We build guarded assembly and inspection machines for electronics cleanrooms.
Their next feed axis needs a covered linear motor stage that carries a tool plate to and fro, always level.

1. Volume: 400 a year.
2. Travel: at least 180 mm between the end stops.
3. Load: 15 kg, accelerated and braked at 4 m/s². It is speeding up or slowing down for half of the time, all shift.
4. Tool plate: flat, held from above by eight M5 screws in two rows 140 mm apart, each row at 0, 60, 90 and 120 mm along the travel. The plate passes at least 1 mm clear of everything fixed.
5. Room: 430 mm long, 240 mm wide with plugs fitted, 95 mm high to the tool plate's underside.
6. Mass: 10 kg at most.
7. Mounting: from below, by M6 nuts to DIN 508 for 8 mm slots, in two rows 125 mm apart and free to shift lengthwise, and two 5 mm dowels 300 mm apart on the centre line.
8. Electrics: our three-phase amplifier gives 1.6 A continuous and 3 A peak, from up to 600 V. It reads 5 V, 1 Vpp position signals and a thermal trip. Its cables end in M23 plugs with 8 and 12 contacts. We can supply a cable chain; its bracket takes two M3 screws 18 mm apart.
9. Position: repeatable within 5 µm.
10. Surroundings: ISO class 6 room, 5 to 40 °C, wiped with isopropanol.
11. Abuse: a runaway at full thrust over the whole travel leaves no lasting damage, nor does a hand leaning on a connector with 200 N.
12. Greasing: at most once a year, without opening covers, with our gun for 6.5 mm cone nipples (coupler 15 mm across).
13. Cost: 1,900 euros at most, without amplifier.

The designer's answer:

**What the carriage must do**

I allow 3 kg for the moving parts and 12 N for guide friction. Speeding up takes 18 kg × 4 m/s² + 12 = 84 N, and braking takes 60 N. Over the half-time duty the effective thrust is √((84² + 60²)/4) = 52 N.

The other load cases are:
- 200 N on the tool plate, its 15 kg and a margin, possibly all on one row of screws;
- 200 N on a connector;
- a runaway from end to end.

**Choices at the room's limits**

| Question | Chosen | Alternative | Why it loses |
|---|---|---|---|
| Motor | iron-core coils over one row of magnets | ironless coils between two rows | twice the magnets, against the cost aim |
| What moves | coils | magnets | coils along 180 + 96 mm: 18 wound teeth instead of 6 |
| Guides | two rails beside the motor | guides stacked on the motor | their 24 mm height no longer overlaps the core: about 110 mm high, 95 allowed |
| Cables | sockets on the carriage, customer's chain | flexing loop inside | a motor cable 8 across needs a loop about 160 across: too high upright, and 156 + 160 = 316 wide laid flat |
| Load past the cover | wings round a fixed cover | bellows | folds flex and rub beside the work |
| Stops | polyurethane cones | hydraulic dampers, about 80 long | 180 + 140 + 14 + 160 = 494 long, 430 allowed |

The tool plate's holes span 120, so the carriage is 140 long. Its ends are notched 10 deep for the buffers. Between end plates 370 apart, the travel is 370 − 2 × 20 − 120 = 210 mm.

**Thrust from 1.6 A**

Six wound teeth at 16 mm face eight poles at 12 mm, so neighbouring coils lie 240 electrical degrees apart. Each coil has 180 turns of 0.6 wire, with two coils in series per phase.

With about 1.1 T in a tooth of 5 × 35, the flux is 0.193 mWb. The force constant is then 1.5 × √2 × 360 × π/0.012 × 0.193 mWb, about 39 N/A. That gives 62 N continuous. I estimate 105 N at 3 A, allowing for saturation.

A phase has 2.1 Ω cold, so the winding loses 3 × 1.6² × 2.1 = 16 W, or about 22 W at the PTCs' 110 °C. The core bears directly on the carriage plate, with no resin between, to carry this heat away. Three PTC beads give the thermal trip.

The magnets lie under a 0.3 stainless band, with 0.7 running gap above it. The magnets also pull the core down, by an estimated 450 N, even without current. Four ball blocks on size 15 rails carry that pull.

**A cover that touches nothing**

The top cover is fixed to the end plates. The saddle passes beneath its edges and rises outside it in two strips, which take the tool plate. Clearances are:
- 1.0 at each side of the carriage's neck;
- 1.0 between saddle and side covers;
- 1.2 under the top cover's edges;
- 1.5 between those edges and the strips.

The strips end at 86 mm and the cover screws' heads at 84.7.

**Reading position beside magnets**

A magnetic tape has a period of a millimetre or more, and would lie beside 28 strong magnets. An optical steel tape with a 40 µm period needs only an eighth of a period for 5 µm. It sits on a ledge above the block raceways, behind a kerb and a grease gutter. The rear side cover draws out sideways for wiping it.

**Grease and wires through the saddle**

One nipple feeds drilled galleries that lead down to all four blocks. Motor leads and encoder cable have separate windows and bores, with metal between them. Nothing inside flexes.

**Pieces and processes**

Steel in place of aluminium for the base would add 4.6 kg and bring the stage to about 13 kg. At 400 a year the cost aim favours extruded profiles, which bring slots and gutters without milling them, and laser-cut sheet, which needs no dies.

| Piece | Material | Process and what it asks |
|---|---|---|
| Base | 6063-T6 | extruded; underside milled, then all seats in one set-up |
| Side covers | 6063-T6 | extruded; 2 mm wall with screw ports |
| Top cover | 5052-H32 | laser, two bends; holes clear of them |
| End plates | 7075-T6 | milled; round inside corners |
| Carriage plate, saddle, arm | 6061-T6 | milled; round inside corners |
| Head bracket, arm lid, magnet spacers | 5052-H32 | laser, flat |
| Track bands | stainless 304 | laser, edges folded |
| Back irons | S235, nickel plated | sawn flat bar, ground |
| Core | M400-50A | laser-cut sheets, bonded; one outline |
| Core bars | S235, nickel plated | sawn, tapped |
| Sleeves, coils | aramid paper, enamelled copper | wound |
| Potting | filled epoxy | vacuum cast; 2 mm between coils |

Bought parts are rails and blocks, magnets, tape and read head, buffers, sockets, nipple, thermal sensors, seals, liners, clips, lugs, washers, dowels, caps and screws.

**Getting a magnetic carriage onto its rails**

1. Fit the rails, the tape and the first track section.
2. Wire and pot the coil unit, then screw it under the carriage plate. Add blocks and read head.
3. Run the carriage on at the end without magnets, then fit the second section.
4. Fit front cover, saddle, nipple and end plates.
5. Thread the wires through the arm, then fit arm, sockets and arm lid.
6. Set the read head by its signal, then close the rear and top covers.

**Check against the brief**

1. 400 a year: suits the processes above.
2. Travel: met, 210 mm against 180.
3. Load: met on paper, 105 N against 84 and 62 N against 52; thrust and carriage temperature to be tested. With all 200 N on one strip, the wing sees 200 × 24.5/(140 × 12²/6), about 1.5 MPa, against a yield of at least 240.
4. Tool plate: met, 1.3 mm over the screw heads, against 1.
5. Room: met, 391 of 430 over the end screws, 218 of 240 with a plug 28 across, 86 of 95 high.
6. Mass: met by estimate, 8.55 kg of 10: base 2.4, moving parts 3.0, rails 0.9, track 1.0, covers, end plates and screws 1.25.
7. Mounting: met, with slots 8.2 wide 125 apart and two 5 H7 holes 300 apart. The end plates stay 0.5 above the machine, so only the base bears.
8. Electrics: sockets, signals, trip and the chain's two M3 holes 18 apart are provided. Power socket and leads are rated for 600 V; the winding's insulation must be worked out and tested for it. The contact order must be checked against the amplifier's cables. The sockets stand 28 apart, so thicker plugs would touch; the customer must give their size.
9. Repeatability: to be tested. The tape lies 65 mm off the motor's line, so 0.05 mrad of yaw reads as 3 µm. Each kelvin of warming stretches 105 mm of base by 2.4 µm, so we must ask over what temperatures 5 µm has to hold.
10. Surroundings: cleanliness to be tested. The labyrinth does not seal and there is no suction port; one must be added if the particle count fails. Isopropanol spares the metals, but the tape's glue must be cleared with its maker. Motor heat is to be tested at 40 °C.
11. Runaway: to be tested. 105 N × 0.218 m, the buffers' give included, is 23 J, which a pair of buffers should absorb in about 8 mm at an estimated 6.5 kN; metal meets at 10. The end plate then sees 6,500 × 33.5/(110 × 7²/6), about 240 MPa at its upper screws, against a yield, in 6061-T6, of typically 275 and at least 240. That would leave no sure margin, so the end plates are of 7075-T6, which yields above 400 at the same size but costs more. Connector: met, 200 × 51.5/8/2 = 640 N in each M4 arm screw and, with the hand 70 mm out along a plug, 200 × 70/22.4/2 = 310 N in each of two M2.5 socket screws; in A4-80 these yield at 5,300 and 2,000 N. That hand also puts 200 × 78/39 + 100 = 500 N across an arm screw, which bears about 3,000.
12. Greasing: access met on paper. With a coupler put on from above, the tool plate could not overhang the front strip, yet its screws lie 4 mm from that edge and their heads alone need 4.25. So a straight nipple stands left of the arm, and the gun comes from the front. Its coupler passes 65 − 7.5 − 54.5 = 3 beside the arm, 69 − 7.5 − 60 = 1.5 over the side cover and 86 − 69 − 7.5 = 9.5 under the tool plate. The nipple lies much nearer to the left blocks than to the right ones. The gun's reach, with tool plate, plugs and chain fitted, the grease's spread over the four blocks and the interval are to be tested.
13. Cost: not costed, and open until parts and labour are priced. Single magnet row, extrusions and flat laser parts serve it.

I also accept some cogging from the iron core, and no holding force without current, which is enough for a level axis. The side covers' lower countersinks just break the end plates' edges. In the saddle, the encoder's bore crosses only 0.25 mm under the middle grease gallery, so both drillings must run true. A 2.5 drill can drift further than that in 110 mm, so the gallery must be raised before release.

design.py (build123d, millimetres) builds the pieces and their assembly, and ends with product, the parts list, where each made piece names the folder of its shop programs. Its other words: bodies: what moves as one, the first standing still; joins: how the copies of a body hold; joints: a tree, each at 0 in the pose drawn; stops: copies that meet at the end of a range; order: each copy with the way it comes from, and how far; show: about six seconds of the product at work; stands: false if it is held, hung or bolted down; mounted: what a wall, door or bench holds; part_of: the larger machine; in_place: wound, tied or threaded where it sits; carries: the load of its use; yearly: how many are made in a year; spec: the ratings, loads, sizes and flows of such a product; harnesses: wires and cables with their ends, holds and runs, cut to length. Part 1 of 2:

FILE: design.py
"""Covered linear motor stage: an iron-core motor between two ball guides, with a tape encoder."""
from math import cos, radians, sin, tan

from build123d import *


LENGTH, WIDTH, EDGE_R = 384, 156, 4
HEIGHT = 86  # the strips are raised until a load passes 1.3 over the cover screws
SHEET = 2
CLEAR = {2.5: 2.9, 3: 3.4, 4: 4.5, 5: 5.5, 6: 6.6}
TAP_DRILL = {2.5: 2.05, 3: 2.5, 4: 3.3, 5: 4.2, 6: 5}
SINK, BORE = {2.5: 5.6, 4: 9.4}, {4: 8, 5: 10}  # countersinks, counterbores
RUN_OUT = 2.5  # drilled hole beyond a blind thread


def mirrored(points):
    return [(side * u, v) for side in (-1, 1) for u, v in points]


def grid(us, vs):
    return [(u, v) for v in vs for u in us]


# End plates and covers
END_T, END_LIP, END_H = 7, 3, 74
END_LIFT, NUT_WINDOW = 0.5, (16, 28, 5.5)  # only the base bears on the machine; slot nuts slide in from the ends
INSIDE, PROFILE_L = LENGTH - 2 * END_T, LENGTH - 2 * END_LIP
SIDE_TOP, SIDE_WALL, OPENING = 60, 2, 93  # the wall, and the opening under the top cover
SIDE_L = PROFILE_L - 0.1  # the rear cover draws out sideways and bares the encoder
PORTS = [(73.5, 30), (72.5, 54.5)]  # a side cover's screws; the lower countersink nicks the end plate's edge
PORT_BOSS, PORT_SLIT = 3.8, 1.6
REBATE_Y, REBATE_TOP, REBATE_SLOT = 68, SIDE_TOP + 0.3, 11
BASE_SCREWS, END_THREAD = mirrored([(14, 6), (36, 14.5), (47.5, 14.5)]), 15  # M6, not sunk: a crash pries on them
SIDE_SCREWS, SIDE_SCREW_Z = mirrored(PORTS), 0.2
BUFFERS, BUFFER_L, STUD_D, STUD_L = mirrored([(12.5, 48)]), 20, 6, 6  # a pair takes a runaway's 23 J in 8 mm
CRUSH_ROOM = 10  # the carriage meets the buffers this far from the end plate, and rests there
COVER_W, COVER_FLAT, COVER_TOP, COVER_SLOPE, COVER_R, COVER_THREAD = 129, 82, 82.5, 15, 3, 9.5
SLOPE = radians(COVER_SLOPE)
CROWN_Y, CROWN_Z = COVER_FLAT / 2 - SHEET * tan(SLOPE / 2), COVER_TOP - SHEET
COVER_LEG, COVER_HOLE = (COVER_W - COVER_FLAT) / 2 / cos(SLOPE), 13  # both along the slope
COVER_SEATS = [(s * (CROWN_Y + COVER_HOLE * cos(SLOPE)), CROWN_Z - abs(s) * COVER_HOLE * sin(SLOPE), s * COVER_SLOPE)
               for s in (-1, 0, 1)]  # y, z and lean of the screws on an end plate's edge

# Base
BASE_H, LIP_R = 22.5, 7
BED_W, BED_Z, SEAT_Z = 61, 11, 20  # track bed and rail seats
SLOT_Y, SLOT_MOUTH, SLOT_LIP, SLOT_W, SLOT_DEPTH = 62.5, 8.2, 4.5, 20, 12.25  # profile slot 8: roll-in or DIN 508 M6 nuts
LOCATORS, LOCATOR_D = mirrored([(150, 0)]), 5  # H7, for the machine's dowels
LEDGE_Y, LEDGE_EDGE, LEDGE_Z, KERB_Z = 60.5, 69, 33, 34.5  # the scale lies above the raceways, behind a kerb
GUTTER_W, GUTTER_Z = 7, 19  # for spent grease

# Guides: low profile rail, size 15, M4 at 60; blocks with M4 on 26 x 26
RAIL_Y, RAIL_W, RAIL_H, RAIL_L = 42, 15, 12.5, 368
RAIL_PITCH, RAIL_BORE, RAIL_SINK, RAIL_THREAD = 60, 7.5, 5.3, 10.5
BLOCK_X, BLOCK_L, BLOCK_W, GUIDE_H, BLOCK_GRID, BLOCK_PORT = 40, 56.8, 34, 24, 26, 25
RAIL_XS = [(i - 2.5) * RAIL_PITCH for i in range(6)]
RAIL_SCREWS = grid(RAIL_XS, (-RAIL_Y, RAIL_Y))
BLOCKS = grid((-BLOCK_X, BLOCK_X), (-RAIL_Y, RAIL_Y))

# Magnet track in two sections, north and south poles up in turn
POLE, POLES, MAGNET_W, MAGNET_T, STACK = 12, 14, 9, 3, 35
IRON_L, IRON_W, IRON_T, BUTT_GAP = POLE * POLES, 60, 5, 0.4
IRON_XS = (-IRON_L / 2, IRON_L / 2)
IRON_HOLES = grid((-66, -6, 54), (-25.5, 25.5))  # nearer the north end, so that a section fits one way round
TRACK_SCREWS = [(x + u, v) for x in IRON_XS for u, v in IRON_HOLES]
POLE_XS = [(i - (POLES - 1) / 2) * POLE for i in range(POLES)]
SPACER_W, MAGNET_PLAY = 41, 0.25
BAND_W, BAND_T, BAND_H, BAND_R, AIR_GAP = SPACER_W + 0.6, 0.3, 3, 0.5, 0.7
MAGNET_Z = BED_Z + IRON_T

# Coil unit: six wound teeth face eight poles
TOOTH_PITCH = POLE * 4 / 3
TEETH = [(i - 2.5) * TOOTH_PITCH for i in range(6)]
TOOTH_W, TOOTH_H, END_TOOTH, CORE_L, CORE_H = 5, 24, 3, 104, 34
SLEEVE_T, COIL_H, RESIN, CUT_PLAY = 0.3, 20, 2, 0.3
EYE_R = 1
EYE_W, EYE_L = TOOTH_W + CUT_PLAY, STACK + CUT_PLAY + EYE_R
COIL_BUILD = (TOOTH_PITCH - RESIN - EYE_W) / 2 - SLEEVE_T
TURNS, WIRE, AMPS = 180, 0.6, 1.6  # six layers of 30; two coils a phase, in star: 39 N/A, 2.1 ohms a phase
BAR_XS, BAR_YS, BAR_L, BAR_W, BAR_T, BAR_LIP = (TEETH[1], TEETH[4]), (-10, 10), STACK - 1, 8, 5, 1.5
BAR_Z, MOTOR_SCREWS = CORE_H - BAR_LIP - BAR_T, grid(BAR_XS, BAR_YS)
POT_L, POT_W, POT_H, POT_R = CORE_L + 2 * RESIN, 49, CORE_H - 0.5, 5  # only the core seats on the plate
COIL_END = (EYE_L + COIL_BUILD) / 2 + SLEEVE_T
SENSOR = (5, 3, 2)
SENSORS = [(x, -(EYE_L + SENSOR[1]) / 2 - SLEEVE_T, RESIN + COIL_H) for x in TEETH[2:]]  # the silicon sensor, then a PTC in each phase
CORE_Z = MAGNET_Z + MAGNET_T + BAND_T + AIR_GAP

# Saddle: the carriage's wings and mounting strips
CARRIAGE_L, SADDLE_W, SADDLE_Z, WING_T, STRIP_W = 140, 148, 61, 12, 8
SADDLE_H, CORNER_R, STRIP_BEVEL = HEIGHT - SADDLE_Z, 1, 0.5
LOAD_HOLES, LOAD_THREAD = grid((-60, 0, 30, 60), (-70, 70)), 9  # M5 for the load
CHAIN_HOLES = grid((-23, -5), [20])  # M3 for a cable chain's bracket
FEED_X, SPARE_X, GALLERY_Z = BLOCK_X + BLOCK_PORT, 43, 8
NIPPLE_X = -FEED_X  # left of the arm, which a grease coupler 15 across clears by 3
GALLERY_D, PORT_THREAD, MAIN_GALLERY, PLUG_THREAD = TAP_DRILL[3], 6.5, 137, 3.7
GALLERIES = [(NIPPLE_X, 119), (SPARE_X, 78), (FEED_X, 119)]  # x and depth
FEEDS, FEED_D = grid((-FEED_X, FEED_X), (-RAIL_Y, RAIL_Y)), 2.5  # down to the blocks
SEAL_D, SEAL_DEPTH = 5.2, 0.8  # seat of an O-ring 3 x 1
SADDLE_SCREWS, SADDLE_THREAD, HEAD_SINK = grid((-52, 52), (-39, 39)), 11, 5.5
DOWELS, DOWEL_TIGHT, DOWEL_SLIP, DOWEL_DEPTH = grid([30], (-39, 39)), 3.97, 4.07, 10
# Motor leads and encoder cable each come up in a window of their own, and go to the arm by a bore of their own
WINDOWS = [((33, 39, 6), (-20.5, -23.5)), ((45, 37, 6), (-23.5, 22.5))]  # size and centre
POWER_X, POWER_Z, POWER_D, POWER_DEPTH = -33, 5, 7, 36
SIGNAL_X, SIGNAL_Z, SIGNAL_D, SIGNAL_DEPTH = -40.5, 4, 5, 81

# Carriage plate
PLATE_Z, PLATE_W, FOOT_T, NECK_W, DATUM_H = SEAT_Z + GUIDE_H, 128, 13, OPENING - 2, 3
PLATE_T, DATUM_Y = SADDLE_Z - PLATE_Z, RAIL_Y + BLOCK_W / 2
LEAD_HOLE, LEAD_D = (-29.5, -COIL_END), 8  # for the motor leads
CABLE_SLOT, CABLE_SLOT_W = [(0.5, 47), (-6, 36), (-17.5, 30)], 8  # the encoder cable climbs through it, clear of the rail
MOTOR_ROOM, MOTOR_ROOM_H, MOTOR_SINK = (POT_L + 2, POT_W + 1, 6), CORE_Z + CORE_H - PLATE_Z, 4.5
STOP_X, STRIKER_Y = CARRIAGE_L / 2 + CRUSH_ROOM - BUFFER_L, 23
NOTCH = (CARRIAGE_L - 2 * STOP_X, 54, 6)
BLOCK_SEATS = [(-DATUM_Y, -STRIKER_Y), (STRIKER_Y, PLATE_W / 2)]  # the front blocks bear on a shoulder
BLOCK_XS = [s * BLOCK_X + t * BLOCK_GRID / 2 for s in (-1, 1) for t in (-1, 1)]
INNER_SCREWS, OUTER_SCREWS = [grid(BLOCK_XS, (-y, y)) for y in (RAIL_Y - BLOCK_GRID / 2, RAIL_Y + BLOCK_GRID / 2)]
STROKE = INSIDE - 2 * BUFFER_L - 2 * STOP_X

# Encoder
SCALE_L, SCALE_W, SCALE_T, RIDE = 260, 6, 0.2, 2.5
READER_L, READER_W, READER_H, ENCODER_CABLE = 20.5, 12.7, 8.4, 4
BRACKET_XS, BRACKET_Y, BRACKET_Z, BRACKET_THREAD, BRACKET_EYE = (-6.5, 6.5), 57, 6, 7, ENCODER_CABLE + 2
HEAD_NOTCH = (34, PLATE_W - 2 * BRACKET_Y, 6)
SCALE_Y, READER_Z = BRACKET_Y + SHEET + READER_W / 2, LEDGE_Z + SCALE_T + RIDE + READER_H / 2
KERB_EDGE = SCALE_Y - SCALE_W / 2  # the tape is laid along it
BRACKET_SCREWS, BRACKET_RISE = grid(BRACKET_XS, [BRACKET_Z]), PLATE_Z + BRACKET_Z - READER_Z

# Connector arm; the sockets are M23 x 1 with a flange 25 square and holes on 19.8
ARM_X, ARM_Z, ARM_W, ARM_L, ARM_H, ARM_R = -33, 62, 22, 64, 26, 3
FLANGE_X, FLANGE_L, FLANGE_T, FLANGE_H = 3, 49, 8, 14
ARM_SCREWS, ARM_BORE, ARM_SINK, ARM_THREAD = grid([FLANGE_X + s * 19.5 for s in (-1, 1)], [7]), 7.5, 4, 9.5
ARM_HOLES = [(ARM_X + x, ARM_Z + z - SADDLE_Z) for x, z in ARM_SCREWS]
ARM_WAYS = [(x - ARM_X, SADDLE_Z + z - ARM_Z, d, depth)
            for x, z, d, depth in ((POWER_X, POWER_Z, POWER_D, 19), (SIGNAL_X, SIGNAL_Z, SIGNAL_D, 45))]
SOCKET_YS, SOCKET_BORE, SOCKET_FLANGE, SOCKET_T, SOCKET_GRID = (-23.5, -51.5), 20, 25, 2.5, 19.8
SOCKET_NECKS, SOCKET_NOSE, SOCKET_BACK, RING_AT, SOCKET_THREAD = (14.5, 7), 16.5, 3, 3.5, 6.5
SOCKET_D, COUPLING_L, RING = 23, 11, (10.75, 0.75)
SOCKET_SCREWS = [(y + u * SOCKET_GRID / 2, v * SOCKET_GRID / 2) for y in SOCKET_YS for u, v in grid((-1, 1), (-1, 1))]
LID_Y, LID_L, LID_H = sum(SOCKET_YS) / 2, 52, 25
LID_ZS, LID_THREAD = (-8.5, 8.5), 5
LID_SCREWS = grid([LID_Y], LID_ZS)
POWER_ROOM = 15  # depth of the blind chamber behind the power socket

# Earth points on arm, carriage plate, saddle and base, and liners for the leads' bores. Lug seats, threads and the seats
# of screw heads are masked in anodising, so the screws bond end plates, covers and lid
PLATE_EARTHS = [(-13.5, -33.5, 55), (-19, -28.5, 220), (-10.5, 13.5, 195)]  # x, y and turn of the lugs for socket, arm and saddle
SADDLE_EARTH, ARM_EARTH, FRAME_EARTH = (7, 20, 180), (SOCKET_YS[0] - 6, -3, 30), (0, 6)
EARTH_THREAD, WASHER_T = 6.5, {3: 0.4, 5: 0.6}
LUG_T, LUG_L, BARREL_D, BARREL_L = 0.8, 11, 3.2, 5  # DIN 46234 3-1
LINER_WALL, LINER_SQUEEZE, BORE_LINER_L, LINER_IN_ARM = 0.6, 0.2, 50, 16
BUSH_YS, BUSH_L = (2, -114.5), 6  # in the two mouths of the encoder's bore

# P-clips on the carriage plate, one in each of the saddle's windows
CLIP_SCREWS = [(-17, -14, 0), (-23.5, 17.5, 34)]  # x, y and turn: motor leads, encoder cable
CLIP_BORE, CLIP_W, CLIP_T, CLIP_REACH = 3.8, 6.4, 0.75, 6
CLIP_Z = CLIP_T + CLIP_BORE / 2
WIRING_HOLES = [at[:2] for at in PLATE_EARTHS + CLIP_SCREWS]
WIRING_THREAD = PLATE_T - MOTOR_ROOM_H + 1  # M3; those over the motor's room go right through

ON_FLOOR = (Align.CENTER, Align.CENTER, Align.MIN)
HANGING = (Align.CENTER, Align.CENTER, Align.MAX)


def on(plane, points, flip=False):
    """Places on a plane; their z points out of the work."""
    return [plane.location * Pos(u, v) * Rot(180 * flip, 0, 0) for u, v in points]


def turned(plane, places):
    return [plane.location * Pos(u, v) * Rot(0, 0, turn) for u, v, turn in places]


def level(z):
    return Plane.XY.offset(z)


def threads(places, d, depth):
    """The room of blind tapped holes."""
    thread = Solid.make_cylinder(d / 2, depth, level(-depth))
    pilot = Solid.make_cylinder(TAP_DRILL[d] / 2, RUN_OUT, level(-depth - RUN_OUT))
    return [place * (thread + pilot) for place in places]


def base_section(stock=0):
    """The extrusion, with stock on the faces that are milled."""
    with BuildSketch() as section:
        with Locations((0, -stock)):
            Rectangle(WIDTH, BASE_H + 2 * stock, align=ON_FLOOR[1:])
        with Locations((LEDGE_Y, 0)):
            for edge, z in ((LEDGE_EDGE, LEDGE_Z), (KERB_EDGE, KERB_Z)):
                Rectangle(edge - LEDGE_Y + stock, z + stock, align=Align.MIN)
        for width, z in ((2 * RAIL_Y + RAIL_W, SEAT_Z), (BED_W, BED_Z)):
            with Locations((0, z + stock)):
                Rectangle(width - 2 * stock, BASE_H, align=ON_FLOOR[1:], mode=Mode.SUBTRACT)
        with Locations(mirrored([(SLOT_Y, SLOT_LIP)])):
            RectangleRounded(SLOT_W, SLOT_DEPTH - SLOT_LIP, 1, align=ON_FLOOR[1:], mode=Mode.SUBTRACT)
            Rectangle(SLOT_MOUTH, 2 * (SLOT_LIP + stock), mode=Mode.SUBTRACT)
        with Locations(mirrored([(LEDGE_Y - GUTTER_W / 2, GUTTER_Z)])):
            RectangleRounded(GUTTER_W, BASE_H, 2, align=ON_FLOOR[1:], mode=Mode.SUBTRACT)
    return section.sketch


def make_base():
    with BuildPart() as base:
        extrude(Plane.YZ * base_section(), PROFILE_L / 2, both=True)
        with BuildSketch():  # the end plates sit between two lips
            with Locations(mirrored([(INSIDE / 2 + 10, 0)])):
                RectangleRounded(20, 2 * (REBATE_Y + LIP_R), LIP_R)
        extrude(amount=KERB_Z, mode=Mode.SUBTRACT)
        with Locations(on(level(BED_Z), TRACK_SCREWS)):
            Hole(2)
        with Locations(LOCATORS):
            Hole(LOCATOR_D / 2)
        add(threads(on(level(SEAT_Z), RAIL_SCREWS), 4, RAIL_THREAD), mode=Mode.SUBTRACT)
        for side in (-1, 1):
            end = Plane.YZ.offset(side * INSIDE / 2)
            add(threads(on(end, BASE_SCREWS, side < 0), 6, END_THREAD), mode=Mode.SUBTRACT)
            add(threads(on(end, [FRAME_EARTH], side < 0), 5, END_THREAD), mode=Mode.SUBTRACT)
    return base.part


def side_section():
    with BuildSketch() as section:
        with Locations((OPENING / 2, BASE_H)):
            Rectangle((WIDTH - OPENING) / 2, SIDE_TOP - BASE_H, align=Align.MIN)
            Rectangle((WIDTH - OPENING) / 2 - SIDE_WALL, SIDE_TOP - BASE_H - SIDE_WALL, align=Align.MIN, mode=Mode.SUBTRACT)
        fillet(section.vertices().sort_by_distance((WIDTH, HEIGHT))[0], EDGE_R)
        for y, z in PORTS:
            with Locations((y - PORT_BOSS, z)):
                RectangleRounded((WIDTH - SIDE_WALL) / 2 - y + PORT_BOSS, 2 * PORT_BOSS, 0.8, align=(Align.MIN, Align.CENTER))
        with Locations(PORTS):
            Circle(TAP_DRILL[4] / 2, mode=Mode.SUBTRACT)
            Rectangle(PORT_BOSS, PORT_SLIT, align=(Align.MAX, Align.CENTER), mode=Mode.SUBTRACT)
    return section.sketch


def make_side_cover():
    with BuildPart() as cover:
        extrude(Plane.YZ * side_section(), SIDE_L / 2, both=True)
        for side in (-1, 1):
            with Locations(on(Plane.YZ.offset(side * SIDE_L / 2), PORTS, side < 0)):
                Hole(2, END_THREAD)
    return cover.part


def end_outline():
    foot = CROWN_Y + (CROWN_Z - END_H) / tan(SLOPE)
    half = [(WIDTH / 2, END_LIFT), (WIDTH / 2, END_H), (foot, END_H), (CROWN_Y, CROWN_Z)]
    with BuildSketch() as outline:
        Polygon(*half, *[(-u, v) for u, v in reversed(half)], align=None)
        fillet([v for v in outline.vertices() if abs(v.X) > foot + 1 and v.Y > BASE_H], EDGE_R)
        fillet(outline.vertices().group_by(Axis.Y)[-1], COVER_R)
        with Locations(mirrored([(SLOT_Y, 0)])):
            RectangleRounded(*NUT_WINDOW, mode=Mode.SUBTRACT)
    return outline.sketch


def end_edge_seats():
    return [Pos(y, z, END_T / 2) * Rot(0, 0, -lean) * Rot(-90, 0, 0) for y, z, lean in COVER_SEATS]


def make_end_plate():
    """Lies on its outer face. The rebates take the base's lips and the side covers."""
    with BuildPart() as plate:
        extrude(end_outline(), END_T)
        with BuildSketch(level(END_LIP)):
            with Locations((REBATE_Y, 0)):
                Rectangle(WIDTH / 2 - REBATE_Y, REBATE_TOP, align=Align.MIN)
            with Locations((WIDTH / 2, REBATE_TOP - REBATE_SLOT / 2)):
                SlotCenterToCenter(WIDTH - OPENING, REBATE_SLOT)
            mirror(about=Plane.YZ)
        extrude(amount=END_T, dir=(0, 0, 1), mode=Mode.SUBTRACT)
        with Locations(on(Plane.XY, SIDE_SCREWS, True)):
            CounterSinkHole(CLEAR[4] / 2, SINK[4] / 2, counter_sink_angle=90)
        with Locations(BASE_SCREWS):
            Hole(CLEAR[6] / 2)
        with Locations(BUFFERS):
            Hole(STUD_D / 2)
        with Locations(FRAME_EARTH):
            Hole(CLEAR[5] / 2)
        add(threads(end_edge_seats(), 4, COVER_THREAD), mode=Mode.SUBTRACT)
    return plate.part


def cover_screws():
    return [Pos(side * (LENGTH - END_T) / 2, y, z - CROWN_Z) * Rot(-lean, 0, 0) * Pos(0, 0, SHEET)
            for side in (-1, 1) for y, z, lean in COVER_SEATS]


def make_top_cover():
    edge = (CROWN_Y + COVER_LEG * cos(SLOPE), -COVER_LEG * sin(SLOPE))
    rim = (COVER_W / 2, edge[1] + SHEET * cos(SLOPE))
    half = [(CROWN_Y, 0), edge, rim, (COVER_FLAT / 2, SHEET)]
    with BuildPart() as cover:
        with BuildSketch(Plane.YZ) as section:
            Polygon(*half, *[(-u, v) for u, v in reversed(half)], align=None)
            fillet(section.vertices().group_by(Axis.Y)[-2], COVER_R)
            fillet(section.vertices().group_by(Axis.Y)[-1], COVER_R + SHEET)
        extrude(amount=LENGTH / 2, both=True)
        with Locations(cover_screws()):
            Hole(CLEAR[4] / 2, 2 * SHEET)
    return cover.part


def make_back_iron():
    with BuildPart() as iron:
        Box(IRON_L - BUTT_GAP, IRON_W, IRON_T, align=ON_FLOOR)
        with Locations(IRON_HOLES):
            Hole(CLEAR[4] / 2)
    return iron.part


def make_magnet_spacer():
    """A non-magnetic ladder that keeps the magnets at their pitch."""
    with BuildPart() as spacer:
        with BuildSketch():
            Rectangle(IRON_L - BUTT_GAP, SPACER_W)
            with Locations(grid(POLE_XS, [0])):
                Rectangle(MAGNET_W + MAGNET_PLAY, STACK + MAGNET_PLAY, mode=Mode.SUBTRACT)
        extrude(amount=SHEET)
    return spacer.part


def make_track_band():
    """Bonded over the magnets of one section; its folds reach over the spacer's edges."""
    with BuildPart() as band:
        with BuildSketch(Plane.YZ) as section:
            with Locations((0, BAND_T)):
                Rectangle(BAND_W + 2 * BAND_T, BAND_H, align=HANGING[1:])
            Rectangle(BAND_W, BAND_H, align=HANGING[1:], mode=Mode.SUBTRACT)
            fillet(section.vertices().group_by(Axis.Y)[-2], BAND_R)
            fillet(section.vertices().group_by(Axis.Y)[-1], BAND_R + BAND_T)
        extrude(amount=(IRON_L - BUTT_GAP) / 2, both=True)
    return band.part


def make_core():
    """A comb of laminations; the short, unwound end teeth lessen the cogging."""
    with BuildPart() as core:
        with BuildSketch(Plane.XZ) as comb:
            with Locations((0, RESIN)):
                Rectangle(CORE_L, CORE_H - RESIN, align=ON_FLOOR[1:])
            Rectangle(CORE_L - 2 * END_TOOTH, TOOTH_H, align=ON_FLOOR[1:], mode=Mode.SUBTRACT)
            with Locations(grid(TEETH, [0])):
                Rectangle(TOOTH_W, TOOTH_H, align=ON_FLOOR[1:])
            with Locations(grid(BAR_XS, [BAR_Z - CUT_PLAY])):
                Rectangle(BAR_W + CUT_PLAY, BAR_T + CUT_PLAY, align=ON_FLOOR[1:], mode=Mode.SUBTRACT)
                Rectangle(CLEAR[4], CORE_H, align=ON_FLOOR[1:], mode=Mode.SUBTRACT)
        extrude(amount=STACK / 2, both=True)
    return core.part


def make_core_bar():
    with BuildPart() as bar:
        Box(BAR_W, BAR_L, BAR_T, align=ON_FLOOR)
        with Locations(grid([0], BAR_YS)):
            Hole(2)
    return bar.part


def eye(build=0):
    """The winding mandrel, with so much wound on it."""
    return EYE_W + 2 * build, EYE_L + 2 * build, EYE_R + build


def make_tooth_sleeve():
    """Stands out beyond the coil at both ends."""
    with BuildPart() as sleeve:
        with BuildSketch():
            RectangleRounded(*eye(SLEEVE_T))
            RectangleRounded(*eye(), mode=Mode.SUBTRACT)
        extrude(amount=TOOTH_H)
    return sleeve.part


def make_coil():
    with BuildPart() as coil:
        with BuildSketch():
            RectangleRounded(*eye(SLEEVE_T + COIL_BUILD))
            RectangleRounded(*eye(SLEEVE_T), mode=Mode.SUBTRACT)
        extrude(amount=COIL_H)
    return coil.part


def make_sensor():
    with BuildPart() as sensor:
        Box(*SENSOR, align=ON_FLOOR)
    return sensor.part


def potted():
    """What stands in the mould, ready wired. Four waxed screws through the mould's bridge place the bars and keep their threads free."""
    return [make_core(), *[Pos(at) * make_sensor() for at in SENSORS], *spread(make_core_bar(), grid(BAR_XS, [0]), BAR_Z),
            *spread(make_tooth_sleeve(), grid(TEETH, [0]), 0), *spread(make_coil(), grid(TEETH, [0]), RESIN)]


def make_potting():
    inserts = potted()
    with BuildPart() as potting:
        with BuildSketch():
            RectangleRounded(POT_L, POT_W, POT_R)
        extrude(amount=POT_H)
        add(inserts, mode=Mode.SUBTRACT)
        with BuildSketch(), Locations(grid(TEETH, [0])):  # the resin between tooth and sleeve is left out
            RectangleRounded(*eye())
        extrude(amount=TOOTH_H, mode=Mode.SUBTRACT)
        with Locations((0, 0, TOOTH_H)):  # and so is that round the bars
            Box(CORE_L, STACK, CORE_H, align=ON_FLOOR, mode=Mode.SUBTRACT)
    return potting.part


def plate_outline():
    with BuildSketch() as outline:
        Rectangle(CARRIAGE_L, PLATE_W)
        with Locations(mirrored([(CARRIAGE_L / 2, 0)])):  # the buffers strike the floors of these notches
            RectangleRounded(*NOTCH, mode=Mode.SUBTRACT)
        with Locations((0, PLATE_W / 2)):
            RectangleRounded(*HEAD_NOTCH, mode=Mode.SUBTRACT)
    return outline.sketch


def cable_slot():
    with BuildSketch() as slot:
        SlotArc(Edge.make_three_point_arc(*CABLE_SLOT), CABLE_SLOT_W)
    return slot.sketch


def make_carriage_plate():
    """Joins the blocks and the coil unit; its neck rises between the side covers."""
    with BuildPart() as plate:
        extrude(level(-DATUM_H) * plate_outline(), DATUM_H + PLATE_T)
        with Locations(on(level(FOOT_T), grid([0], (-PLATE_W / 2, PLATE_W / 2)))):
            Box(CARRIAGE_L, PLATE_W - NECK_W, PLATE_T, align=ON_FLOOR, mode=Mode.SUBTRACT)
        for near, far in BLOCK_SEATS:
            with Locations((0, (near + far) / 2)):
                Box(CARRIAGE_L, far - near, DATUM_H, align=HANGING, mode=Mode.SUBTRACT)
        with BuildSketch():
            RectangleRounded(*MOTOR_ROOM)
        extrude(amount=MOTOR_ROOM_H, both=True, mode=Mode.SUBTRACT)
        top = level(PLATE_T)
        with Locations(on(top, INNER_SCREWS) + on(level(FOOT_T), OUTER_SCREWS)):
            CounterBoreHole(CLEAR[4] / 2, BORE[4] / 2, HEAD_SINK)
        with Locations(on(top, MOTOR_SCREWS)):
            CounterBoreHole(CLEAR[4] / 2, BORE[4] / 2, MOTOR_SINK)
        with Locations(on(top, FEEDS)):
            CounterBoreHole(FEED_D / 2, SEAL_D / 2, SEAL_DEPTH)
        with Locations(LEAD_HOLE):
            Hole(LEAD_D / 2)
        extrude(cable_slot(), PLATE_T, dir=(0, 0, 1), mode=Mode.SUBTRACT)
        with Locations(on(top, DOWELS)):
            Hole(DOWEL_TIGHT / 2, DOWEL_DEPTH)
        with Locations(on(top.offset(-DOWEL_DEPTH - 0.5), DOWELS)):  # the reamer's pilot, and a vent
            CounterSinkHole(FEED_D / 2, 1.9, counter_sink_angle=118)
        add(threads(on(top, SADDLE_SCREWS), 5, SADDLE_THREAD), mode=Mode.SUBTRACT)
        add(threads(on(top, WIRING_HOLES), 3, WIRING_THREAD), mode=Mode.SUBTRACT)
        add(threads(on(Plane.XZ.offset(-BRACKET_Y), BRACKET_SCREWS, True), 3, BRACKET_THREAD), mode=Mode.SUBTRACT)
    return plate.part


def make_saddle():
    """Passes under the top cover and carries the load on its two strips."""
    front, end = Plane.XZ.offset(SADDLE_W / 2), Plane.YZ.offset(CARRIAGE_L / 2)
    with BuildPart() as saddle:
        with BuildSketch():
            RectangleRounded(CARRIAGE_L, SADDLE_W, CORNER_R)
        extrude(amount=SADDLE_H)
        with Locations((0, 0, WING_T)):
            Box(CARRIAGE_L, SADDLE_W - 2 * STRIP_W, SADDLE_H, align=ON_FLOOR, mode=Mode.SUBTRACT)
        chamfer(saddle.edges().group_by(Axis.Z)[-1], STRIP_BEVEL)
        with BuildSketch():
            for size, centre in WINDOWS:
                with Locations(centre):
                    RectangleRounded(*size)
        extrude(amount=WING_T, mode=Mode.SUBTRACT)
        with Locations(on(front, [(POWER_X, POWER_Z)])):
            Hole(POWER_D / 2, POWER_DEPTH)
        with Locations(on(front, [(SIGNAL_X, SIGNAL_Z)])):
            Hole(SIGNAL_D / 2, SIGNAL_DEPTH)
        add(threads(turned(level(WING_T), [SADDLE_EARTH]), 3, EARTH_THREAD), mode=Mode.SUBTRACT)
        with Locations(on(level(WING_T), SADDLE_SCREWS)):
            CounterBoreHole(CLEAR[5] / 2, BORE[5] / 2, HEAD_SINK)
        with Locations(DOWELS):
            Hole(DOWEL_SLIP / 2)
        with Locations(on(front, CHAIN_HOLES)):
            Hole(1.5, STRIP_W)
        add(threads(on(level(SADDLE_H), LOAD_HOLES), 5, LOAD_THREAD), mode=Mode.SUBTRACT)
        add(threads(on(front, ARM_HOLES), 4, ARM_THREAD), mode=Mode.SUBTRACT)
        for x, depth in GALLERIES:  # grease: across, along the middle, and down to each block
            with Locations(on(front, [(x, GALLERY_Z)])):
                Hole(GALLERY_D / 2, depth)
            add(threads(on(front, [(x, GALLERY_Z)]), 5, PORT_THREAD), mode=Mode.SUBTRACT)
        with Locations(on(end, [(0, GALLERY_Z)])):
            CounterBoreHole(GALLERY_D / 2, 1.5, PLUG_THREAD, MAIN_GALLERY)
        with Locations(on(Plane.XY, FEEDS, True)):
            Hole(FEED_D / 2, GALLERY_Z)
    return saddle.part


def make_head_bracket():
    """The slots set the read head's ride height; its cable passes through the eye."""
    with BuildPart() as bracket:
        with BuildSketch():
            with Locations((0, BRACKET_RISE / 2)):
                RectangleRounded(READER_L, BRACKET_RISE + 10, 2)
            Circle(BRACKET_EYE / 2, mode=Mode.SUBTRACT)
            with Locations(grid(BRACKET_XS, [0])):
                Circle(CLEAR[3] / 2, mode=Mode.SUBTRACT)
            with Locations(grid(BRACKET_XS, [BRACKET_RISE])):
                SlotCenterToCenter(1.5, CLEAR[3], rotation=90, mode=Mode.SUBTRACT)
        extrude(amount=SHEET)
    return bracket.part


def arm_outline():
    with BuildSketch() as outline:
        Rectangle(ARM_W, ARM_L, align=HANGING[1:])
        with Locations((FLANGE_X, 0)):
            Rectangle(FLANGE_L, FLANGE_T, align=HANGING[1:])
        fillet(outline.vertices().group_by(Axis.Y)[1].sort_by(Axis.X)[1:3], ARM_R)
    return outline.sketch


def make_connector_arm():
    """The power chamber is blind; the encoder's bore passes behind its floor to the signal chamber, which the lid closes."""
    back, face = Plane.YZ.offset(-ARM_W / 2), Plane.YZ.offset(ARM_W / 2)
    with BuildPart() as arm:
        extrude(arm_outline(), ARM_H / 2, both=True)
        with Locations((FLANGE_X, 0, ARM_H / 2 - FLANGE_H)):  # clears the side cover
            Box(FLANGE_L, 2 * FLANGE_T + 2 * ARM_R, ARM_H, align=HANGING, mode=Mode.SUBTRACT)
        for y, depth in zip(SOCKET_YS, (POWER_ROOM, ARM_W)):
            with Locations(on(face, [(y, 0)])):
                Hole(SOCKET_BORE / 2, depth)
        for x, z, d, depth in ARM_WAYS:
            with Locations(on(Plane.XZ, [(x, z)], True)):
                Hole(d / 2, depth)
        with Locations(turned(face, [ARM_EARTH])):
            Hole(1.5, ARM_W)
        with Locations(on(Plane.XZ.offset(FLANGE_T), ARM_SCREWS)):
            CounterBoreHole(CLEAR[4] / 2, ARM_BORE / 2, ARM_SINK)
        add(threads(on(face, SOCKET_SCREWS), 2.5, SOCKET_THREAD), mode=Mode.SUBTRACT)
        add(threads(on(back, LID_SCREWS, True), 2.5, LID_THREAD), mode=Mode.SUBTRACT)
    return arm.part


def make_arm_lid():
    with BuildPart() as lid:
        with BuildSketch():
            RectangleRounded(LID_L, LID_H, 1)
        extrude(amount=SHEET)
        with Locations(on(level(SHEET), grid([0], LID_ZS))):
            CounterSinkHole(CLEAR[2.5] / 2, SINK[2.5] / 2, counter_sink_angle=90)
    return lid.part


# Bought parts

def rail_section(play=0):
    with BuildSketch(Plane.YZ) as section:
        Rectangle(RAIL_W + 2 * play, RAIL_H + play, align=ON_FLOOR[1:])
        with Locations(mirrored([(RAIL_W / 2 + 0.5, 8)])):
            Circle(2.5 - play, mode=Mode.SUBTRACT)
    return section.sketch


def make_rail():
    with BuildPart() as rail:
        extrude(rail_section(), RAIL_L / 2, both=True)
        with Locations(on(level(RAIL_H), grid(RAIL_XS, [0]))):
            CounterBoreHole(CLEAR[4] / 2, RAIL_BORE / 2, RAIL_SINK)
    return rail.part


def make_guide_block():
    with BuildPart() as block:
        with Locations((0, 0, GUIDE_H)):
            Box(BLOCK_L, BLOCK_W, GUIDE_H - 4.5, align=HANGING)
            with GridLocations(BLOCK_GRID, BLOCK_GRID, 2, 2):
                Hole(2, 6)
            with Locations((BLOCK_PORT, 0)):  # top grease port
                CounterBoreHole(1, SEAL_D / 2, SEAL_DEPTH)
        extrude(rail_section(0.03), BLOCK_L, both=True, mode=Mode.SUBTRACT)
    return block.part


def make_read_head():
    with BuildPart() as head:
        Box(READER_L, READER_W, READER_H)
        with Locations(on(Plane.XZ.offset(READER_W / 2), grid(BRACKET_XS, [0]))):
            Hole(1.5, BRACKET_THREAD)
    return head.part


def make_buffer():
    with BuildPart() as buffer:
        Cone(10, 8, BUFFER_L, align=ON_FLOOR)
        fillet(buffer.edges().sort_by(Axis.Z)[-1], 2)
        Cylinder(STUD_D / 2, STUD_L, align=HANGING)
    return buffer.part


def make_socket(neck, pins, arrow=False):
    with BuildPart() as socket:
        with BuildSketch():
            RectangleRounded(SOCKET_FLANGE, SOCKET_FLANGE, 2.5)
            with GridLocations(SOCKET_GRID, SOCKET_GRID, 2, 2):
                Circle(1.35, mode=Mode.SUBTRACT)
        extrude(amount=SOCKET_T)
        with BuildSketch():
            Circle(11.4)
            Rectangle(SOCKET_FLANGE, 10)
            Rectangle(10, SOCKET_FLANGE)
        extrude(amount=neck)
        if arrow:  # over the keyway for the plug
            with BuildSketch(Plane.ZX.offset(SOCKET_FLANGE / 2)), Locations((neck - 5, 0)):
                RegularPolygon(2.5, 3)
            extrude(amount=-0.3, mode=Mode.SUBTRACT)
        Cylinder(11, neck + SOCKET_NOSE, align=ON_FLOOR)
        Cylinder(9, SOCKET_BACK, align=HANGING)
        with Locations((0, 0, neck + RING_AT)):
            Torus(*RING, mode=Mode.SUBTRACT)
        with Locations((0, 0, neck + SOCKET_NOSE)):
            Cylinder(SOCKET_D / 2, COUPLING_L, align=HANGING)
            Hole(10, 12)
        for n, d in enumerate(pins):
            with Locations(Rot(0, 0, 360 * n / len(pins)) * Pos(6, 0, neck)):
                Cylinder(d / 2, 13, align=ON_FLOOR)
    return socket.part


def make_dust_cap():
    with BuildPart() as cap:
        Cylinder(12.5, 9.5, align=HANGING)
        Hole((SOCKET_D - 0.1) / 2)  # the soft cap is tighter still before it goes on
        Cylinder(14.5, 1.2, align=ON_FLOOR)
    return cap.part


def make_nipple():
    """Straight, with the 6.5 cone head of DIN 71412; the gun comes from the front, below the tool plate."""
    with BuildPart() as nipple:
        with BuildSketch():
            RegularPolygon(3.5, 6, major_radius=False)
        extrude(amount=3)
        Cylinder(2.5, 5, align=HANGING)
        with BuildSketch(Plane.XZ):
            Polygon((0, 0), (2.4, 0), (2.4, 6), (3.25, 7), (3.25, 7.8), (2, 10), (0, 10), align=None)
        revolve(axis=Axis.Z)
        Hole(0.8)
    return nipple.part


def make_earth_lug():
    with BuildPart() as lug:
        with BuildSketch():
            Circle(3)
            Rectangle(LUG_L - BARREL_L, 3, align=(Align.MIN, Align.CENTER))
            Circle(1.6, mode=Mode.SUBTRACT)
        extrude(amount=LUG_T)
        with BuildSketch(Plane.YZ.offset(LUG_L)), Locations((0, BARREL_D / 2)):
            RectangleRounded(BARREL_D, BARREL_D, 1.2)
            Circle(BARREL_D / 2 - LUG_T, mode=Mode.SUBTRACT)
        extrude(amount=-BARREL_L)
    return lug.part


def make_cable_clip():
    """The cable lies along x, beside the screw."""
    with BuildPart() as clip:
        with BuildSketch():
            Circle(CLIP_W / 2)
            Rectangle(CLIP_W, CLIP_REACH, align=ON_FLOOR[1:])
        extrude(amount=2 * CLIP_T)
        Hole(CLEAR[3] / 2)
        with Locations(on(Plane.YZ, [(CLIP_REACH, CLIP_Z)])):
            Cylinder(CLIP_Z, CLIP_W)
            Hole(CLIP_BORE / 2)
    return clip.part


def make_ring(outside, inside, height):
    with BuildPart() as ring:
        Cylinder(outside / 2, height, align=ON_FLOOR)
        Hole(inside / 2)
    return ring.part


def make_serrated_washer(d):
    """DIN 6798 A, as pressed flat."""
    return make_ring(2 * d, {3: 3.2, 5: 5.3}[d], WASHER_T[d])


def make_liner(hole, length):
    return make_ring(hole + LINER_SQUEEZE, hole + LINER_SQUEEZE - 2 * LINER_WALL, length)


def make_screw(head, d, length):
    """A socket screw: cap (ISO 4762), button (ISO 7380), sunk (ISO 10642) or set (ISO 4026)."""
    with BuildPart() as screw:
        if head == "cap":
            Cylinder({2.5: 4.5, 3: 5.5, 4: 7, 5: 8.5}[d] / 2, d, align=ON_FLOOR)
        elif head == "button":
            Cylinder({3: 5.7, 4: 7.6, 5: 9.5, 6: 10.5}[d] / 2, 0.55 * d, align=ON_FLOOR)
            fillet(screw.edges().sort_by(Axis.Z)[-1], 0.5 * d)
        elif head == "sunk":
            Cone(d / 2, 1.12 * d, 0.62 * d, align=HANGING)
        Cylinder(d / 2, length, align=HANGING)
        with BuildSketch(screw.faces().sort_by(Axis.Z)[-1]):
            RegularPolygon({"cap": 0.4, "set": 0.25}.get(head, 0.31) * d, 6, major_radius=False)
        extrude(amount=-0.4 * d, mode=Mode.SUBTRACT)
    return screw.part


# Places; the carriage stands at the left end of its stroke
CARRIAGE = Pos(-STROKE / 2, 0, 0)
MOTOR, PLATE, SADDLE = [CARRIAGE * Pos(0, 0, z) for z in (CORE_Z, PLATE_Z, SADDLE_Z)]
ARM = CARRIAGE * Pos(ARM_X, -SADDLE_W / 2, ARM_Z)
READER = CARRIAGE * Pos(0, SCALE_Y, READER_Z)
BRACKET = READER * Plane.XZ.offset(READER_W / 2).location
BRACKET_SEATS = on(level(SHEET), grid(BRACKET_XS, [0])) + on(Plane.XY, grid(BRACKET_XS, [BRACKET_RISE]), True)
FRONT = SADDLE * Plane.XZ.offset(SADDLE_W / 2).location
SOCKETS = [ARM * place for place in on(Plane.YZ.offset(ARM_W / 2), grid(SOCKET_YS, [0]))]
LID = ARM * on(Plane.YZ.offset(-ARM_W / 2), [(LID_Y, 0)], True)[0]
LUGS = [*[PLATE * at for at in turned(level(PLATE_T), PLATE_EARTHS)], SADDLE * turned(level(WING_T), [SADDLE_EARTH])[0],
        ARM * turned(Plane.YZ.offset(ARM_W / 2 - POWER_ROOM), [ARM_EARTH])[0]]
CLIPS = [PLATE * at for at in turned(level(PLATE_T), CLIP_SCREWS)]
BUSHES = [SADDLE * Pos(SIGNAL_X, y, SIGNAL_Z) * Plane.XZ.location for y in BUSH_YS]
ENDS = [Rot(0, 0, turn) * Plane.YZ.offset(-LENGTH / 2).location for turn in (0, 180)]
EARTH_POINT = ENDS[0] * on(Plane.XY, [FRAME_EARTH], True)[0]


def spread(piece, points, z, frame=Location()):
    return [frame * Pos(u, v, z) * piece for u, v in points]

if __name__ == "__main__":
    side_cover, end_plate, block, buffer = make_side_cover(), make_end_plate(), make_guide_block(), make_buffer()
    m4x12, m4x16, seal = make_screw("cap", 4, 12), make_screw("cap", 4, 16), Torus(2, 0.5)
    assembly = Compound(children=[
        Location() * make_base(),  # Base-1
        *[Rot(0, 0, turn) * side_cover for turn in (180, 0)],  # Side cover
        *[end * end_plate for end in ENDS],  # End plate
        *[end * at * make_screw("button", 6, 20) for end in ENDS for at in on(Plane.XY, BASE_SCREWS, True)],  # End screw
        *[end * at * make_screw("sunk", 4, 16) for end in ENDS for at in on(level(SIDE_SCREW_Z), SIDE_SCREWS, True)],  # Side cover screw
        *[copy for end in ENDS for copy in spread(buffer, BUFFERS, END_T, end)],  # Buffer
        Pos(0, 0, CROWN_Z) * make_top_cover(),  # Top cover-1
        *[Pos(0, 0, CROWN_Z) * at * make_screw("button", 4, 10) for at in cover_screws()],  # Cover screw
        *spread(make_rail(), grid([0], (-RAIL_Y, RAIL_Y)), SEAT_Z),  # Rail
        *spread(m4x16, RAIL_SCREWS, SEAT_Z + RAIL_H - RAIL_SINK),  # Rail screw
        *spread(Cylinder(7.6 / 2, 1.1, align=HANGING), RAIL_SCREWS, SEAT_Z + RAIL_H),  # Rail cap
        *[CARRIAGE * Pos(x, y, SEAT_Z) * Rot(0, 0, 180 * (x < 0)) * block for x, y in BLOCKS],  # Guide block
        *spread(make_back_iron(), grid(IRON_XS, [0]), BED_Z),  # Back iron
        *spread(make_magnet_spacer(), grid(IRON_XS, [0]), MAGNET_Z),  # Magnet spacer
        *spread(Box(MAGNET_W, STACK, MAGNET_T, align=ON_FLOOR), [(x + u, 0) for x in IRON_XS for u in POLE_XS], MAGNET_Z),  # Magnet
        *spread(make_screw("button", 4, 12), TRACK_SCREWS, MAGNET_Z),  # Track screw
        *spread(make_track_band(), grid(IRON_XS, [0]), MAGNET_Z + MAGNET_T),  # Track band
        Pos(0, SCALE_Y, LEDGE_Z) * Box(SCALE_L, SCALE_W, SCALE_T, align=ON_FLOOR),  # Scale tape-1
        MOTOR * make_core(),  # Core-1
        *spread(make_core_bar(), grid(BAR_XS, [0]), BAR_Z, MOTOR),  # Core bar
        *spread(make_tooth_sleeve(), grid(TEETH, [0]), 0, MOTOR),  # Tooth sleeve
        *spread(make_coil(), grid(TEETH, [0]), RESIN, MOTOR),  # Coil
        *[MOTOR * Pos(at) * make_sensor() for at in SENSORS[1:]],  # PTC thermistor
        MOTOR * Pos(SENSORS[0]) * make_sensor(),  # Temperature sensor-1
        MOTOR * make_potting(),  # Potting-1
        PLATE * make_carriage_plate(),  # Carriage plate-1
        *spread(make_screw("cap", 4, 8), MOTOR_SCREWS, PLATE_T - MOTOR_SINK, PLATE),  # Core screw
        *spread(m4x16, INNER_SCREWS, PLATE_T - HEAD_SINK, PLATE),  # Inner block screw
        *spread(m4x12, OUTER_SCREWS, FOOT_T - HEAD_SINK, PLATE),  # Outer block screw
        *[copy for z in (0, PLATE_T) for copy in spread(seal, FEEDS, z - SEAL_DEPTH / 2, PLATE)],  # Grease seal
        *spread(Cylinder(2, 16, align=ON_FLOOR), DOWELS, PLATE_T - DOWEL_DEPTH, PLATE),  # Dowel
        READER * make_read_head(),  # Read head-1
        BRACKET * make_head_bracket(),  # Head bracket-1
        *[BRACKET * at * make_screw("button", 3, 8) for at in BRACKET_SEATS],  # Bracket screw
        SADDLE * make_saddle(),  # Saddle-1
        *spread(make_screw("cap", 5, 16), SADDLE_SCREWS, WING_T - HEAD_SINK, SADDLE),  # Saddle screw
        *spread(make_screw("set", 5, 5), grid((SPARE_X, FEED_X), [GALLERY_Z]), 0, FRONT),  # Gallery plug
        SADDLE * Pos(CARRIAGE_L / 2, 0, GALLERY_Z) * Rot(0, 90, 0) * make_screw("set", 3, 3),  # End plug-1
        FRONT * Pos(NIPPLE_X, GALLERY_Z) * make_nipple(),  # Grease nipple-1
        ARM * make_connector_arm(),  # Connector arm-1
        *spread(make_screw("cap", 4, 12), ARM_SCREWS, FLANGE_T - ARM_SINK, ARM * Plane.XZ.location),  # Arm screw
        SOCKETS[0] * make_socket(SOCKET_NECKS[0], [2] * 4 + [1] * 4, arrow=True),  # Power socket-1
        SOCKETS[1] * make_socket(SOCKET_NECKS[1], [1] * 12),  # Signal socket-1
        *spread(make_screw("cap", 2.5, 8), SOCKET_SCREWS, ARM_W / 2 + SOCKET_T, ARM * Plane.YZ.location),  # Socket screw
        *[at * Pos(0, 0, neck + RING_AT) * Torus(*RING) for at, neck in zip(SOCKETS, SOCKET_NECKS)],  # Socket ring
        *[at * Pos(0, 0, neck + SOCKET_NOSE) * make_dust_cap() for at, neck in zip(SOCKETS, SOCKET_NECKS)],  # Dust cap
        *[at * make_earth_lug() for at in LUGS],  # Earth lug
        *[at * Pos(0, 0, LUG_T) * make_serrated_washer(3) for at in LUGS],  # Earth washer
        *[at * Pos(0, 0, LUG_T + WASHER_T[3]) * make_screw("button", 3, 6) for at in LUGS],  # Earth screw
        EARTH_POINT * make_serrated_washer(5),  # Frame earth washer-1
        EARTH_POINT * Pos(0, 0, WASHER_T[5]) * make_screw("button", 5, 20),  # Frame earth screw-1
        FRONT * Pos(POWER_X, POWER_Z, LINER_IN_ARM - BORE_LINER_L) * make_liner(POWER_D, BORE_LINER_L),  # Bore liner-1
        PLATE * Pos(*LEAD_HOLE, MOTOR_ROOM_H) * make_liner(LEAD_D, PLATE_T - MOTOR_ROOM_H + 1),  # Lead liner-1
        *[at * Pos(0, 0, -BUSH_L / 2) * make_liner(SIGNAL_D, BUSH_L) for at in BUSHES],  # Cable bush
        *[at * make_cable_clip() for at in CLIPS],  # Cable clip
        *[at * Pos(0, 0, 2 * CLIP_T) * make_screw("button", 3, 6) for at in CLIPS],  # Clip screw
        LID * make_arm_lid(),  # Arm lid-1
        *spread(make_screw("sunk", 2.5, 6), grid([0], LID_ZS), SHEET, LID),  # Lid screw
    ])


# Wiring. All of it rides on the carriage, so none of it flexes; the user's cables reach the sockets in a chain
LEFT, RIGHT, NEAR, FAR, BELOW, ABOVE = (-1, 0, 0), (1, 0, 0), (0, -1, 0), (0, 1, 0), (0, 0, -1), (0, 0, 1)
PHASE, LINK, SENSE, EARTH = [f"{size} PTFE 600 V" for size in ("0.5 mm2", "AWG22", "AWG26", "0.75 mm2 green-yellow")]
HEAD_AMPS, SIGNAL_AMPS, SENSE_AMPS = 0.22, 0.01, 0.002
COIL_TOP, LINK_RISE, LANE = CORE_Z + RESIN + COIL_H, 5.5, 1.4  # the links lie side by side over the coils' rear ends
COIL_TAIL, SENSOR_LEG = 4, 1.5  # wire ends, off the middle of a coil and of a sensor
ENCODER_CORES = [  # net, contact, colour and amps, in twisted pairs: the usual order of a 12-pin M23 for 1 Vpp; 7 and 9 stay empty
    ("+5V", "12", "violet", HEAD_AMPS), ("0V", "10", "yellow", HEAD_AMPS),
    ("+5V sense", "2", "blue", SENSE_AMPS), ("0V sense", "11", "white", SENSE_AMPS),
    ("A+", "5", "brown", SIGNAL_AMPS), ("A-", "6", "green", SIGNAL_AMPS),
    ("B+", "8", "grey", SIGNAL_AMPS), ("B-", "1", "pink", SIGNAL_AMPS),
    ("R+", "3", "red", SIGNAL_AMPS), ("R-", "4", "black", SIGNAL_AMPS), ("screen", "shell", "clear", 0)]


def point(frame, x, y, z):
    return list((frame * Pos(x, y, z)).position)


def in_saddle(*points):
    return [point(SADDLE, *p) for p in points]


def coil_end(n, x, y):
    return {"on": f"Coil-{n}", "by": "solder", "at": point(CARRIAGE, TEETH[n - 1] + x, y, COIL_TOP), "out": ABOVE}


def sensor_end(n, side):
    return {"on": f"PTC thermistor-{n}" if n else "Temperature sensor-1", "by": "lead", "row": RIGHT, "pitch": SENSOR_LEG,
            "at": point(MOTOR * Pos(SENSORS[n]), side * SENSOR_LEG, 0, SENSOR[2]), "out": ABOVE}


def lug_end(n, **more):
    return {"on": f"Earth screw-{n}", "drawn": f"Earth lug-{n}", "by": "ring M3", "after": f"Earth lug-{n}",
            "at": point(LUGS[n - 1], LUG_L, 0, BARREL_D / 2), "out": list(LUGS[n - 1].x_axis.direction), **more}


def socket_end(copy, place, contacts):
    """The contacts are crimped on once the wires are through the arm, and snapped into the socket before it is screwed down."""
    return {"on": "Connector arm-1", "drawn": copy, "by": f"M23 {contacts}", "after": copy, "fitted_in_place": True,
            "at": point(place, 0, 0, -SOCKET_BACK), "out": LEFT}  # the wires fan out inside the shell


def clip_hold(n):
    return {"by": f"Cable clip-{n}", "after": f"Cable clip-{n}", "at": point(CLIPS[n - 1], 0, CLIP_REACH, CLIP_Z),
            "along": list(-CLIPS[n - 1].x_axis.direction)}


def cast_in(places, a, b, length, rise):
    """A run that is bent by hand over the coils' ends before the resin is poured."""
    return {"via": [a, length, *[[*places[end]["at"][:2], COIL_TOP + rise] for end in (a, b)], b], "dressed": True}


# Coils 1 and 4, 2 and 5, 3 and 6 in series, the star point, and the three PTCs in series; each soldered joint is sleeved
link_ends = {**{f"finish{n}": coil_end(n, 0, COIL_END + (n - 2) * LANE) for n in (1, 2, 3)},
             **{f"start{n}": coil_end(n, 0, COIL_END + (n - 5) * LANE) for n in (4, 5, 6)},
             **{f"finish{n}": coil_end(n, COIL_TAIL, COIL_END - LANE) for n in (4, 5, 6)},
             **{f"ptc{n}a": sensor_end(n, -1) for n in (2, 3)}, **{f"ptc{n}b": sensor_end(n, 1) for n in (1, 2)}}
links = [*[(f"{phase} link", f"finish{n}", f"start{n + 3}", 54, f"{LINK} grey", AMPS) for n, phase in enumerate("UVW", 1)],
         *[("star", f"finish{n}", f"finish{n + 1}", 22, f"{LINK} blue", AMPS) for n in (4, 5)],
         *[(f"PTC link {n}", f"ptc{n}b", f"ptc{n + 1}a", 18, f"{SENSE} yellow", SENSE_AMPS) for n in (1, 2)]]
coil_links = {"name": "Coil links", "after": "Temperature sensor-1", "ends": link_ends,
              "runs": [cast_in(link_ends, a, b, length, LINK_RISE) for _, a, b, length, *_ in links],
              "wires": [[net, f"{a}.1", f"{b}.1", *wire] for net, a, b, _, *wire in links]}

# All that touches the winding ends in the power socket, in the usual order of an 8-pin M23. The resin grips the leads;
# their spare length, with which the socket comes out of the arm, lies in a clipped loop in the front window
lead_ends = {**{f"start{n}": coil_end(n, x, -COIL_END) for n, x in enumerate((0, -COIL_TAIL, -COIL_TAIL), 1)},
             "sensor": sensor_end(0, 0), "ptc1a": sensor_end(1, -1), "ptc3b": sensor_end(3, 1),
             "plate": lug_end(1), "power": socket_end("Power socket-1", SOCKETS[0], 8)}
lead_holds = {"resin": {"by": "Potting-1", "after": "Potting-1", "at": point(MOTOR, *LEAD_HOLE, POT_H), "along": ABOVE},
              "clip": clip_hold(1)}
lead_loop = in_saddle((-27, -21, 3), (-21, -22.5, 5.5), (-13, -23, 5.5), (-7, -16, 5), (-10, -9.5, 3.5))
lead_way = in_saddle((-30, -10, 3.5), (POWER_X, -20, POWER_Z + 1), (POWER_X, -42, POWER_Z + 1), (POWER_X + 1, -90, POWER_Z))
motor_leads = {
    "name": "Motor leads", "after": "Temperature sensor-1", "ends": lead_ends, "holds": lead_holds,
    "runs": [*[cast_in(lead_ends | lead_holds, end, "resin", length, rise) for end, length, rise in (
                 ("start1", 18, 5.5), ("start3", 25, 4.5), ("sensor", 29, 6), ("ptc1a", 43, 7.5), ("ptc3b", 78, 8.5))],
             ["start2", 11, "resin"], ["resin", 52, *lead_loop, "clip", 109, *lead_way, "power"],
             ["plate", 24, *in_saddle((-7, -15, 1.5)), "clip"]],
    "wires": [["U", "start1.1", "power.1", f"{PHASE} red", AMPS],
              ["V", "start2.1", "power.4", f"{PHASE} white", AMPS],
              ["W", "start3.1", "power.3", f"{PHASE} black", AMPS],
              ["PE", "plate.1", "power.2", EARTH],
              ["PTC1", "ptc1a.1", "power.A", f"{SENSE} brown", SENSE_AMPS],
              ["PTC2", "ptc3b.1", "power.B", f"{SENSE} brown", SENSE_AMPS],
              ["T+", "sensor.1", "power.C", f"{SENSE} orange", SENSE_AMPS],
              ["T-", "sensor.2", "power.D", f"{SENSE} violet", SENSE_AMPS]]}

# Arm and saddle are earthed from the carriage plate, which carries the core; each wire has lugs and screws of its own
bond_way = in_saddle((POWER_X + 1, -39.5, POWER_Z - 1.5), (POWER_X - 1.5, -55, POWER_Z - 1.5), (POWER_X - 2, -86, POWER_Z))
arm_bond = {"name": "Arm bond", "after": "Bore liner-1", "ends": {"plate": lug_end(2), "arm": lug_end(5, fitted_in_place=True)},
            "runs": [{"via": ["plate", 63, *bond_way, "arm"], "dressed": True}], "wires": [["PE", "plate.1", "arm.1", EARTH]]}
saddle_bond = {"name": "Saddle bond", "after": "Saddle screw-1", "ends": {"plate": lug_end(3), "saddle": lug_end(4)},
               "runs": [["plate", 39, *in_saddle((-26, 13, 7), (-19, 18, 12)), "saddle"]],
               "wires": [["PE", "plate.1", "saddle.1", EARTH]]}

# The head's own cable. Its jacket ends in the signal chamber, where the cores lie in a coil that lets the socket come out
cable_climb = in_saddle((-2, 45, -17.5), (-7.5, 36, -8), (-15, 30.5, 0))
core_coil = [point(SOCKETS[1] * Rot(0, 0, 120 + 60 * i), 7.5, 0, -18 + 0.85 * i) for i in range(8)]
